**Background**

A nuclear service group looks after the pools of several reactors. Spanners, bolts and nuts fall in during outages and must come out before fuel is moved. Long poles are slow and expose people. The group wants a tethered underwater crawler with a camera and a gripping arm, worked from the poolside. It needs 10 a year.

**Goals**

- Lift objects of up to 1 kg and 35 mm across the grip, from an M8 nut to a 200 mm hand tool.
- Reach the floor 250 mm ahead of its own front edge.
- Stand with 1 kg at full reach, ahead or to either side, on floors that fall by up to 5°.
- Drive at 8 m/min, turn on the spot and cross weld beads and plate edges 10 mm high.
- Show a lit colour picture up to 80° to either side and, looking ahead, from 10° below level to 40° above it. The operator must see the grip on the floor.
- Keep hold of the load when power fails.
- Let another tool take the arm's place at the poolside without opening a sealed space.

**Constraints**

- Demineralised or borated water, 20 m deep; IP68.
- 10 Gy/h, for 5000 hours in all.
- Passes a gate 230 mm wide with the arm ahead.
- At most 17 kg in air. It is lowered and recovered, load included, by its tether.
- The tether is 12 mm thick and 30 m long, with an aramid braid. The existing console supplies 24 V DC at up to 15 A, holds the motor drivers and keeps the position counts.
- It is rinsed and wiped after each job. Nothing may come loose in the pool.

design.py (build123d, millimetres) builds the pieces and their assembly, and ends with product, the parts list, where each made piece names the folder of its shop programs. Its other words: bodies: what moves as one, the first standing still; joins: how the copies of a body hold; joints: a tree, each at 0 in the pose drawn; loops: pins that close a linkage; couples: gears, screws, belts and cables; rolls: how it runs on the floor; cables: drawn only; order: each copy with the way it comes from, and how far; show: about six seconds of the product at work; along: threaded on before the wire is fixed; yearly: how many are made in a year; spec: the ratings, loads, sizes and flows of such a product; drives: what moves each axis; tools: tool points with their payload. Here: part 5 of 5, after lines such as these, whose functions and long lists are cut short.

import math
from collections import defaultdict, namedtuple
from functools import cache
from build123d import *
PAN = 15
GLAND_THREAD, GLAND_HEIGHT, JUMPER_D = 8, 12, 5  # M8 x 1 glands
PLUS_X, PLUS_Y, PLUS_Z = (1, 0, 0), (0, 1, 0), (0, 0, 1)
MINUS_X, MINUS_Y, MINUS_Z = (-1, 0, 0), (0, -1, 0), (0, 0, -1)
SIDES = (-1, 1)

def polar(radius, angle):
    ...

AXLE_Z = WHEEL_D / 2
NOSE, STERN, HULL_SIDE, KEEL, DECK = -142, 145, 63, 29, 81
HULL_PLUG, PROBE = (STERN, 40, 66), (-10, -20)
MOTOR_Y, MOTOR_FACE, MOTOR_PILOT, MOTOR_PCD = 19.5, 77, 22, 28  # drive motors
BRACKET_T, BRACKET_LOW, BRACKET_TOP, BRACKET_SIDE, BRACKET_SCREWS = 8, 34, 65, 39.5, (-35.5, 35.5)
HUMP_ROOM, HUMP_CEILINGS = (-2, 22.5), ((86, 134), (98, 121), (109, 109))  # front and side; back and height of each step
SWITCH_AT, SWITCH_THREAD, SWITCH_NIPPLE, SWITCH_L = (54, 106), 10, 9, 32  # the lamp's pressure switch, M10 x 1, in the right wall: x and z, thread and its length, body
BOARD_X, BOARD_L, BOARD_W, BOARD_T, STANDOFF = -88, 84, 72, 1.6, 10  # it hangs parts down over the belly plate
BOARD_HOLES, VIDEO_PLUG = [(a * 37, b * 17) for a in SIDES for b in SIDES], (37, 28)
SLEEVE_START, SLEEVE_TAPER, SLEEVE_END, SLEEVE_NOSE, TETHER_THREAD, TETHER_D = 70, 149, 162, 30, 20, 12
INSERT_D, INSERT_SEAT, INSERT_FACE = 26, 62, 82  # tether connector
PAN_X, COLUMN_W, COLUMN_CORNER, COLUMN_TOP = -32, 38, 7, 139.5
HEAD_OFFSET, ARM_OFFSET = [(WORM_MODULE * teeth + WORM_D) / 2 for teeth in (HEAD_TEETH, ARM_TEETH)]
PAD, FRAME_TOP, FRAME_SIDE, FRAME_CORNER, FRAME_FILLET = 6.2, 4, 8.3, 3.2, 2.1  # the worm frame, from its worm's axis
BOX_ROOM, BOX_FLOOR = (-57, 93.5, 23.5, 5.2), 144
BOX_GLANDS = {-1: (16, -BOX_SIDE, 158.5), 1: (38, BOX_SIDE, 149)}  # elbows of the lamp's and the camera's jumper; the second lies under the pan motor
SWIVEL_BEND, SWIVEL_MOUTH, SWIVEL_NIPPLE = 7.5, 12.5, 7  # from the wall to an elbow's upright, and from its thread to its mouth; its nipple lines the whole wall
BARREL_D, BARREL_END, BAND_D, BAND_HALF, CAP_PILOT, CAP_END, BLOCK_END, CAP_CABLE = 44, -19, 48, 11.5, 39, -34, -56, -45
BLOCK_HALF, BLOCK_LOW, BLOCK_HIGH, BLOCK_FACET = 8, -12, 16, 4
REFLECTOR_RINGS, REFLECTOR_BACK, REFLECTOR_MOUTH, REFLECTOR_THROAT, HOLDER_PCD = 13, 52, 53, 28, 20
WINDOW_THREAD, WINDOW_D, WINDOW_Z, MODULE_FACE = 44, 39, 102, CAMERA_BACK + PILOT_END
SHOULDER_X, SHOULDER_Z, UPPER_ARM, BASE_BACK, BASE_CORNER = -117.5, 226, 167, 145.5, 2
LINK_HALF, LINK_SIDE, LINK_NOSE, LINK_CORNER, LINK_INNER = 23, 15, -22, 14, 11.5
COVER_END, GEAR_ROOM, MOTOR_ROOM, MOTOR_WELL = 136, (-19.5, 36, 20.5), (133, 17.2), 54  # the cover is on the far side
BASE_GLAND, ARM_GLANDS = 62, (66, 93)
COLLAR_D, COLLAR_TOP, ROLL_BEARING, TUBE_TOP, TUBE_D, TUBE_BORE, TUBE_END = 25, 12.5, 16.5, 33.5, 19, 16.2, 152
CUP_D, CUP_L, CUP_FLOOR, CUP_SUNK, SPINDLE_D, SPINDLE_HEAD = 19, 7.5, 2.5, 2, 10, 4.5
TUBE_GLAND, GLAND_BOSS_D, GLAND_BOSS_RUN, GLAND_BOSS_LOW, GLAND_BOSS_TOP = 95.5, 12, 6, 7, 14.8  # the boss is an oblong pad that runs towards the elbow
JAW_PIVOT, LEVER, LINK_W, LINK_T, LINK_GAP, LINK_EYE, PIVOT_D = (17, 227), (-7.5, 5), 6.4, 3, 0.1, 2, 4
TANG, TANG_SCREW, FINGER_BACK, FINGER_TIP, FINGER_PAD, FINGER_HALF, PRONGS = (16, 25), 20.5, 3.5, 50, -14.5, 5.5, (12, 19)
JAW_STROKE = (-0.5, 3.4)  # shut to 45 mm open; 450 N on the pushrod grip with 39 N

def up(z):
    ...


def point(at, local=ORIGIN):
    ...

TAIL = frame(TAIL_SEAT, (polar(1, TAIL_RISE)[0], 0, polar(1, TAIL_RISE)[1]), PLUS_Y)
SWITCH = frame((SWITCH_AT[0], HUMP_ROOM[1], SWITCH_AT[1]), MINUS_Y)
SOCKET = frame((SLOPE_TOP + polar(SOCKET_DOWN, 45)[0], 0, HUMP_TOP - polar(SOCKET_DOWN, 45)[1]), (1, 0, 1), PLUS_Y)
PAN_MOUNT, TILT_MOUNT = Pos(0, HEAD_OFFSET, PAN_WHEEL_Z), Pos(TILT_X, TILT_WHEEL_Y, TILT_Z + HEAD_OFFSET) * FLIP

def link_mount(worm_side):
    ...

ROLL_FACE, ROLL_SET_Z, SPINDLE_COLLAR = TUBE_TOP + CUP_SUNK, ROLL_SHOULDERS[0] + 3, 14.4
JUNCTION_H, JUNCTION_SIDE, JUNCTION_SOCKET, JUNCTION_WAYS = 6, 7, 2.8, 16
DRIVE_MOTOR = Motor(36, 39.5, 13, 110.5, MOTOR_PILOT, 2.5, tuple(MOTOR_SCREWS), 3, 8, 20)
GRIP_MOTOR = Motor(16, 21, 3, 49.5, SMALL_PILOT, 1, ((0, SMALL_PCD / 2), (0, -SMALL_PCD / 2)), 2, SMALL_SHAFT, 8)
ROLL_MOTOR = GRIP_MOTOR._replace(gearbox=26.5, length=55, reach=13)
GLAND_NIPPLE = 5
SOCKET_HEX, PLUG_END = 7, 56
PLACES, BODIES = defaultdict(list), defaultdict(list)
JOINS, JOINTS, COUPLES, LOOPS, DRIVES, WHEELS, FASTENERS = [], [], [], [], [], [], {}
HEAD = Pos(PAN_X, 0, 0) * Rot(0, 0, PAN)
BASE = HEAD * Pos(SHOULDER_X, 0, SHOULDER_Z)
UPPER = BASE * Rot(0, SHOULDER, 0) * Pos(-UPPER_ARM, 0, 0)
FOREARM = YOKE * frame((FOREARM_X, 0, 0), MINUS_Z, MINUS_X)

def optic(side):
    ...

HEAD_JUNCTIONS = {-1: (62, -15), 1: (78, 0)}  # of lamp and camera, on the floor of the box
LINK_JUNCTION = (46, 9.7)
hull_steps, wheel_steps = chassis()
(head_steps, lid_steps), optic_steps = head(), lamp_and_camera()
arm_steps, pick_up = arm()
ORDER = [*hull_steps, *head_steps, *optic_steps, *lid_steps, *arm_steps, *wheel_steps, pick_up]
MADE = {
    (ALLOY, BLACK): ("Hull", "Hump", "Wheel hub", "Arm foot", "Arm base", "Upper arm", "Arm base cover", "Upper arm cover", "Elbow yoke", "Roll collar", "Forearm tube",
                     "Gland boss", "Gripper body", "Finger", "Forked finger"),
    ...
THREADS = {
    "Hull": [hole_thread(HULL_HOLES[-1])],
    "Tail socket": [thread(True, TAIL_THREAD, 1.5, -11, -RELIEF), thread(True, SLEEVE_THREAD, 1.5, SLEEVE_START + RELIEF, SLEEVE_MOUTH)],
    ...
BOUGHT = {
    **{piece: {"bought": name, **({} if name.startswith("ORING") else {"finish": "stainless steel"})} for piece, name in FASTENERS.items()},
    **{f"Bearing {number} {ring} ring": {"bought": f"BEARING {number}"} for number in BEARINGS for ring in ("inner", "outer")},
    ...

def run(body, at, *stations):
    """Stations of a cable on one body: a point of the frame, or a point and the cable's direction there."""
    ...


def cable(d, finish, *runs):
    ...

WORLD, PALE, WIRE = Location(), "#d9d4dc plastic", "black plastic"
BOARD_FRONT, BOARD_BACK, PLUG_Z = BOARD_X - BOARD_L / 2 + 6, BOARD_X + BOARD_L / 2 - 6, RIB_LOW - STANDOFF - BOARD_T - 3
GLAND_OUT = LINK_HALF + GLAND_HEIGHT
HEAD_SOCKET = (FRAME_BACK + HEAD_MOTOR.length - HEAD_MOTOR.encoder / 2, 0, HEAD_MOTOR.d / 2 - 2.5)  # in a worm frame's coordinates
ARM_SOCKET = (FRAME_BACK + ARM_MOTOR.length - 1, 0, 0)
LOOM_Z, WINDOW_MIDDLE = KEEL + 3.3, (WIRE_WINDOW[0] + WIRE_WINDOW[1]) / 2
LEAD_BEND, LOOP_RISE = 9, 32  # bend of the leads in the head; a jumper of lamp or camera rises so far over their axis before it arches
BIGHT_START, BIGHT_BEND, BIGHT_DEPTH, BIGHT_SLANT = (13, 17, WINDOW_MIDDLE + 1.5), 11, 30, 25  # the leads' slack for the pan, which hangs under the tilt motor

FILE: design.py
LEAD_TURNS = {-1: ((66, 6, 177), (0, -4, -1)), 1: ((70, 12, 173), (2, -1, -1))}  # where the lamp's and the camera's lead pass over the pan motor to their junctions


def from_board(y, x=BOARD_BACK):
    """Down off a rear plug of the board, and round towards the tail."""
    return run("chassis", WORLD, ((x, y, PLUG_Z), MINUS_Z), ((x + 9, y, PLUG_Z - 9), PLUS_X))


def to_board(y, plug_x):
    """Laid in the open belly: through the bracket's arch, between the drive motors and under the board to a front plug."""
    return run("chassis", WORLD, ((MOTOR_FACE + BRACKET_T + 1, y, LOOM_Z), MINUS_X), ((plug_x + 22, y, LOOM_Z), MINUS_X), ((plug_x, y, PLUG_Z), PLUS_Z))


def pan_bight(y_off, z_off):
    """Stations of one lead of the bundle through four quarter bends, which straighten as the head pans to the right."""
    at, r = Pos(BIGHT_START) * Rot(BIGHT_SLANT, 0, 0), BIGHT_BEND
    _, across, over = point(Rot(-BIGHT_SLANT, 0, 0), (0, y_off, z_off))
    middle = [(0, 0, PLUS_X), (r, -r, MINUS_Y), (r, r - BIGHT_DEPTH, MINUS_Y), (2 * r, -BIGHT_DEPTH, PLUS_X), (3 * r, r - BIGHT_DEPTH, PLUS_Y), (3 * r, -r, PLUS_Y), (4 * r, 0, PLUS_X)]
    return run("head", HEAD * at, *[((x - across * ahead[1], y + across * ahead[0], over), ahead) for x, y, ahead in middle])


def up_the_column(y, x_off, y_off):
    """From the board up the spindle, out of its window, and round to the rear in a bight that gives with the pan."""
    x, z = PAN_X + x_off, BIGHT_START[2] - y_off
    return (from_board(y) + run("chassis", WORLD, ((x, y_off, PLUG_Z + 6), PLUS_Z), ((x, y_off, DECK - 2), PLUS_Z), ((x, y_off, WINDOW_MIDDLE - 7.5), PLUS_Z), ((x, 9, z), PLUS_Y))
            + pan_bight(-x_off, -y_off))


def arch(a, b):
    """Stations of a half circle that rises at a and comes down at b."""
    middle, half = (Vector(a) + Vector(b)) / 2, (Vector(b) - Vector(a)) / 2
    rise = Vector(PLUS_Z) * half.length
    return [(tuple(middle - half * c + rise * s), tuple(half * s + rise * c)) for c, s in (polar(1, angle) for angle in range(0, 181, 45))]


def optic_cables(side, y, x_off):
    """To its junction in the head, from there to the elbow in the wall, the jumper to the end cap, and on to the bulb or the camera module."""
    (x, wall, z), at, (plug_x, plug_y), top = BOX_GLANDS[side], optic(side), HEAD_JUNCTIONS[side], BOX_FLOOR + JUNCTION_H
    front, rear, leg = plug_x - JUNCTION_SOCKET, plug_x + JUNCTION_SOCKET, wall + side * SWIVEL_BEND
    over_cap = point(HEAD.inverse() * at, (-side, LOOP_RISE, CAP_CABLE))
    loop = arch((x, leg, over_cap[2]), over_cap)
    return [
        cable(2.4, WIRE, up_the_column(y, x_off, side * 1.25), run("head", HEAD, LEAD_TURNS[side], ((rear, plug_y, top), MINUS_Z))),
        cable(2.4, WIRE, run("head", HEAD, ((front, plug_y, top), PLUS_Z), ((front - LEAD_BEND, plug_y, top + LEAD_BEND), MINUS_X), ((x + LEAD_BEND, plug_y, z), MINUS_X),
                             ((x, plug_y + side * LEAD_BEND, z), (0, side, 0)), ((x, wall, z), (0, side, 0)), ((x, leg, z + SWIVEL_BEND), PLUS_Z))),
        cable(JUMPER_D, PALE, run("head", HEAD, ((x, leg, z + SWIVEL_BEND), PLUS_Z), *loop[:-1]), run("optics", HEAD, loop[-1]),
              run("optics", at, ((0, BLOCK_HIGH + 6, CAP_CABLE), MINUS_Y), ((0, 7.5, CAP_CABLE), MINUS_Y))),
        cable(2.4, WIRE, run("optics", at, ((0, 7.5, CAP_CABLE), MINUS_Y), ((0, 0, CAP_CABLE + 7.5), PLUS_Z),
                             ((0, 0, (REFLECTOR_BACK if side < 0 else MODULE_FACE) - 3), PLUS_Z)))]


def link_socket(which, worm_side):
    """Out of the front (-1) or rear (1) socket of a link's junction."""
    return (LINK_JUNCTION[0] + which * JUNCTION_SOCKET, JUNCTION_H - PAD, -worm_side * (LINK_JUNCTION[1] + 3 * which)), PLUS_Y


# Supply: the console, which is left out, holds an isolated 24 V 15 A supply, the eight motor drivers, the lamp's switch and dimmer, the RS-422
# receivers of the encoders and the stop button, which opens the relay ahead of all drivers. Everything reaches the board through the tether.
# The tether is 30 m long; its power cores of 0.5 mm2 lose 2.1 V an ampere there and back, which the drivers make up.
#   Lamp, 0 to 24 V, 1.5 A: switch and dimmer -> a pair of its own -> fuse -> pressure switch in the hump -> column -> junction in the head -> jumper; it stays off in air
#   24 V, 0.3 A: console -> a pair of its own -> fuse -> the two regulators
#   12 V, 0.2 A: regulator on the board -> camera, by the column, a junction and its jumper; the video returns on coax whose screen carries no supply current
#   5 V, 0.7 A: regulator on the board -> the leak probe, the eight encoders, and four line drivers that send their signals up twisted pairs
#   Drive motors, 1.4 A, 1.7 A peak: drivers 1 and 2 -> a fuse each -> short leads in the hull
#   Pan and tilt motors, 0.19 A, 0.25 A peak: drivers 3 and 4 -> a fuse each -> leads up the column
#   Shoulder and elbow motors, 0.8 A, 1 A peak: drivers 5 and 6 -> a fuse each -> hump socket -> jumpers to the arm base and the upper arm
#   Wrist and grip motors, 0.16 A, 0.2 A peak: drivers 7 and 8 -> a fuse each -> the same jumpers, and a third to the forearm
#   No brakes: the worms and the lead screw lock themselves, and the drivers short the other motors
# The encoders count. Each axis is homed against its hard stop at a low current, and the console keeps the counts while the power is off.
# Looms are threaded with bare crimp contacts, which then click into their keyed plugs; the four in the column share an ETFE spiral wrap.
# The jumpers are clear polyurethane hose over loose ETFE cores, and each unplugs at a junction. The forearm's cores are pushed on until their
# plugs stand out of the tube's two mouths, are plugged there, and are drawn back into the upper arm as the motors slide in.
# Each axis takes 4 cores (two for the motor, A and B), and all share 5 V and ground. Of the arm's 18, the shoulder's 4 go straight to its motor's plug,
# where 5 V and ground are looped on; 14 pass the junction in the arm base, and 10 that in the upper arm. Each junction has 16 contacts.
# The lamp's jumper is 82 long between its glands and the camera's 112; with bends of R15 they need 73 and 88 at most over the whole tilt.
# Both are plugged in the open box. Only the tilt motor hangs on the lid, and its lead has a loop that lets the lid stand 80 over the rim.
CABLES = [
    cable(TETHER_D, WIRE, run("chassis", TAIL, ((0, 0, INSERT_FACE + 30), PLUS_Z), ((0, 0, SLEEVE_END + 45), PLUS_Z))),
    *[cable(5, WIRE, run("chassis", TAIL, ((s * 2.7, 0, INSERT_SEAT), MINUS_Z), ((s * 2.7, 0, -12), MINUS_Z)), to_board(s * 5.2, BOARD_FRONT + ahead))
      for s, ahead in ((-1, 0), (1, 15))],
    *[cable(3, WIRE, from_board(s * 14, BOARD_BACK - 10), run("chassis", WORLD, ((MOTOR_FACE - DRIVE_MOTOR.length, s * MOTOR_Y, AXLE_Z), PLUS_X))) for s in SIDES],
    cable(1.8, WIRE, run("chassis", TAIL, ((3, -4.5, INSERT_SEAT), MINUS_Z), ((3, -4.5, -12), MINUS_Z)), to_board(9, BOARD_BACK)[:2],
          to_board(VIDEO_PLUG[1], BOARD_X - VIDEO_PLUG[0])[1:]),
    cable(1.5, WIRE, from_board(PROBE[1], BOARD_BACK - 20), run("chassis", WORLD, *[((PROBE[0] - ahead, PROBE[1], KEEL + 1.5), PLUS_X) for ahead in (28, 15)])),
    cable(1.8, WIRE, run("chassis", SWITCH, ((0, 0, SWITCH_L), PLUS_Z)),
          run("chassis", WORLD, ((SWITCH_AT[0] + LEAD_BEND, HUMP_ROOM[1] - SWITCH_L - LEAD_BEND, SWITCH_AT[1]), PLUS_X), ((104, -9, 84), MINUS_Z), ((104, -9, 50), MINUS_Z)),
          to_board(-9, BOARD_X)),
    cable(2.4, WIRE, up_the_column(3.8, -1.25, 1.25), run("head", HEAD, ((75, HEAD_OFFSET + 2, 175), PLUS_X)), run("head", HEAD * PAN_MOUNT, (HEAD_SOCKET, MINUS_Z))),
    cable(2.4, WIRE, up_the_column(-3.8, -1.25, -1.25),
          run("head", HEAD, ((68, 18, 180), PLUS_X), ((85, 0, 181), MINUS_Y), ((70, -20, 173), (-1, 0, -1)), ((57, -18, 162.5), (-3, 1, 0))), run("head", HEAD * TILT_MOUNT, (HEAD_SOCKET, MINUS_Z))),
    *optic_cables(-1, -1.25, 1.25), *optic_cables(1, 1.25, 1.25),
    cable(JUMPER_D, WIRE, run("chassis", SOCKET, ((0, 0, -8), MINUS_Z), ((0, 0, -10), MINUS_Z)),
          run("chassis", WORLD, ((86, 0, 108), MINUS_Z), ((101.5, 0, 74), MINUS_Z), ((104, 0, 50), MINUS_Z)), to_board(0, BOARD_FRONT + 7.5)),
    cable(JUMPER_D, PALE, run("chassis", SOCKET, ((0, 0, 41), PLUS_Z), ((0, 0, PLUG_END + 4), PLUS_Z)),
          run("chassis", WORLD, (160, 0, 196), (164, 2, 222), (151, 4, 246)), run("head", WORLD, (123, 7, 255), (88, 9, 249)),
          run("head", BASE, ((BASE_BACK + GLAND_HEIGHT + 2, 0, 0), MINUS_X), ((MOTOR_ROOM[0] + 3, 0, 0), MINUS_X))),
    cable(2, WIRE, run("head", BASE, ((MOTOR_ROOM[0] + 3, -1, 0), MINUS_X)), run("head", BASE * link_mount(-1), (ARM_SOCKET, MINUS_X))),
    cable(2.4, WIRE, run("head", BASE, link_socket(1, -1), ((58, 9.5, 13), PLUS_X), ((95, 9.5, 12), PLUS_X), (114, 10.1, 11), (123.5, 9, 8.5), ((MOTOR_ROOM[0], 0.8, 0.8), (2, -1, -1)))),
    cable(2.4, WIRE, run("head", BASE, link_socket(-1, -1), ((51, 7.5, 6.5), PLUS_X), (59.5, 4, 9), ((BASE_GLAND, 0, LINK_HALF - GLAND_NIPPLE), PLUS_Z))),
    cable(JUMPER_D, PALE, run("head", BASE, ((BASE_GLAND, 0, LINK_HALF - GLAND_NIPPLE), PLUS_Z), ((BASE_GLAND, 0, GLAND_OUT - 1), PLUS_Z)),
          run("head", HEAD, (-66, -4, 276.5), (-86, -13, 277), (-108, -24, 264), (-125.5, -30, 243)),
          run("upper arm", HEAD, (-143, -32, 224.5), (-169, -29, 210), (-192.5, -19, 205), (-203.5, -6, 215)),
          run("upper arm", UPPER, ((ARM_GLANDS[1], 0, -GLAND_OUT), PLUS_Z), ((ARM_GLANDS[1], 0, GLAND_NIPPLE - LINK_HALF), PLUS_Z))),
    cable(2, WIRE, run("upper arm", UPPER, ((ARM_GLANDS[1] + 1, 0, GLAND_NIPPLE - LINK_HALF - 2), PLUS_Z), (99, -4.5, -12.5), ((123, -8, -15), PLUS_X), ((129.5, -4, -10), (0, 1, 1.5))),
          run("upper arm", UPPER * link_mount(1), (ARM_SOCKET, MINUS_X))),
    cable(2.4, WIRE, run("upper arm", UPPER, link_socket(1, 1), ((58, 9.5, -13), PLUS_X), (83, 6, -9.5), ((ARM_GLANDS[1] - 1.2, 0, GLAND_NIPPLE - LINK_HALF - 2), MINUS_Z))),
    cable(2.4, WIRE, run("upper arm", UPPER, link_socket(-1, 1), ((51, 7.5, -7), PLUS_X), (62.5, 3, -10), ((ARM_GLANDS[0], 0, GLAND_NIPPLE - LINK_HALF), MINUS_Z))),
    cable(JUMPER_D, PALE, run("upper arm", UPPER, ((ARM_GLANDS[0], 0, GLAND_NIPPLE - LINK_HALF), MINUS_Z), ((ARM_GLANDS[0], 0, -GLAND_OUT), MINUS_Z)),
          run("upper arm", HEAD, (-229, 0, 221), (-227, 0, 193), (-236, 0, 166), (-257.5, 0, 154)),
          run("forearm", HEAD, (-283, 0, 153), (-308, 0, 162), (-320, 0, 184), ((-315, 0, 208), (1, 0, 4))),
          run("forearm", FOREARM, ((-GLAND_BOSS_TOP - GLAND_HEIGHT, 0, TUBE_GLAND), PLUS_X), ((GLAND_NIPPLE - GLAND_BOSS_TOP, 0, TUBE_GLAND), PLUS_X))),
    *[cable(2, WIRE, run("forearm", FOREARM, ((GLAND_NIPPLE - GLAND_BOSS_TOP, s, TUBE_GLAND - s), PLUS_X), ((0, 0, z + 2 * s), (0, 0, s))))
      for s, z in ((-1, ROLL_FACE + ROLL_MOTOR.length), (1, TUBE_END - CUP_SUNK - GRIP_MOTOR.length))],
]

product = {
    "name": "Underwater retrieval crawler",
    "yearly": 10,
    "pieces": {
        **{name: {"folder": name.lower().replace(" ", "_"), "material": material, "finish": finish, **({"threads": THREADS[name]} if name in THREADS else {})}
           for (material, finish), names in MADE.items() for name in names},
        **BOUGHT},
    "bodies": dict(BODIES),
    "joins": JOINS,
    "joints": JOINTS,
    "loops": LOOPS,
    "couples": COUPLES,
    "drives": DRIVES,
    "rolls": {"along": [-1, 0, 0], "wheels": WHEELS},
    # It displaces 5.8 litres, and 1 kg of steel weighs 8.6 N under water. At full reach it takes 11.5 N to tip it sideways and 18.2 N forward.
    # So loaded it stands on 7 degrees across and 24 ahead; with the arm as drawn on 16 and 33, and with the arm drawn in on 29 and 42.
    "tools": [{"on": "Finger-1", "at": point(FOREARM * up(JAW_PIVOT[1] + FINGER_TIP - 5)), "payload_kg": 1}],
    "cables": CABLES,
    "order": ORDER,
    "show": [
        {"move": {"roll": 120}, "seconds": 1.2},
        {"move": {"pan": -PAN, "tilt": -10, "shoulder": -13}, "seconds": 1.2},
        {"move": {"jaws": JAW_STROKE[1]}, "seconds": 0.6},
        {"move": {"jaws": 0}, "seconds": 0.6},
        {"move": {"shoulder": 40, "elbow": 30, "wrist": 90, "tilt": 0}, "seconds": 1.4},
        {"move": {"pan": -70, "roll": 0}, "seconds": 1.4}],
    "spec": {"grams": 13800, "volts": 24, "ip": 68},
}
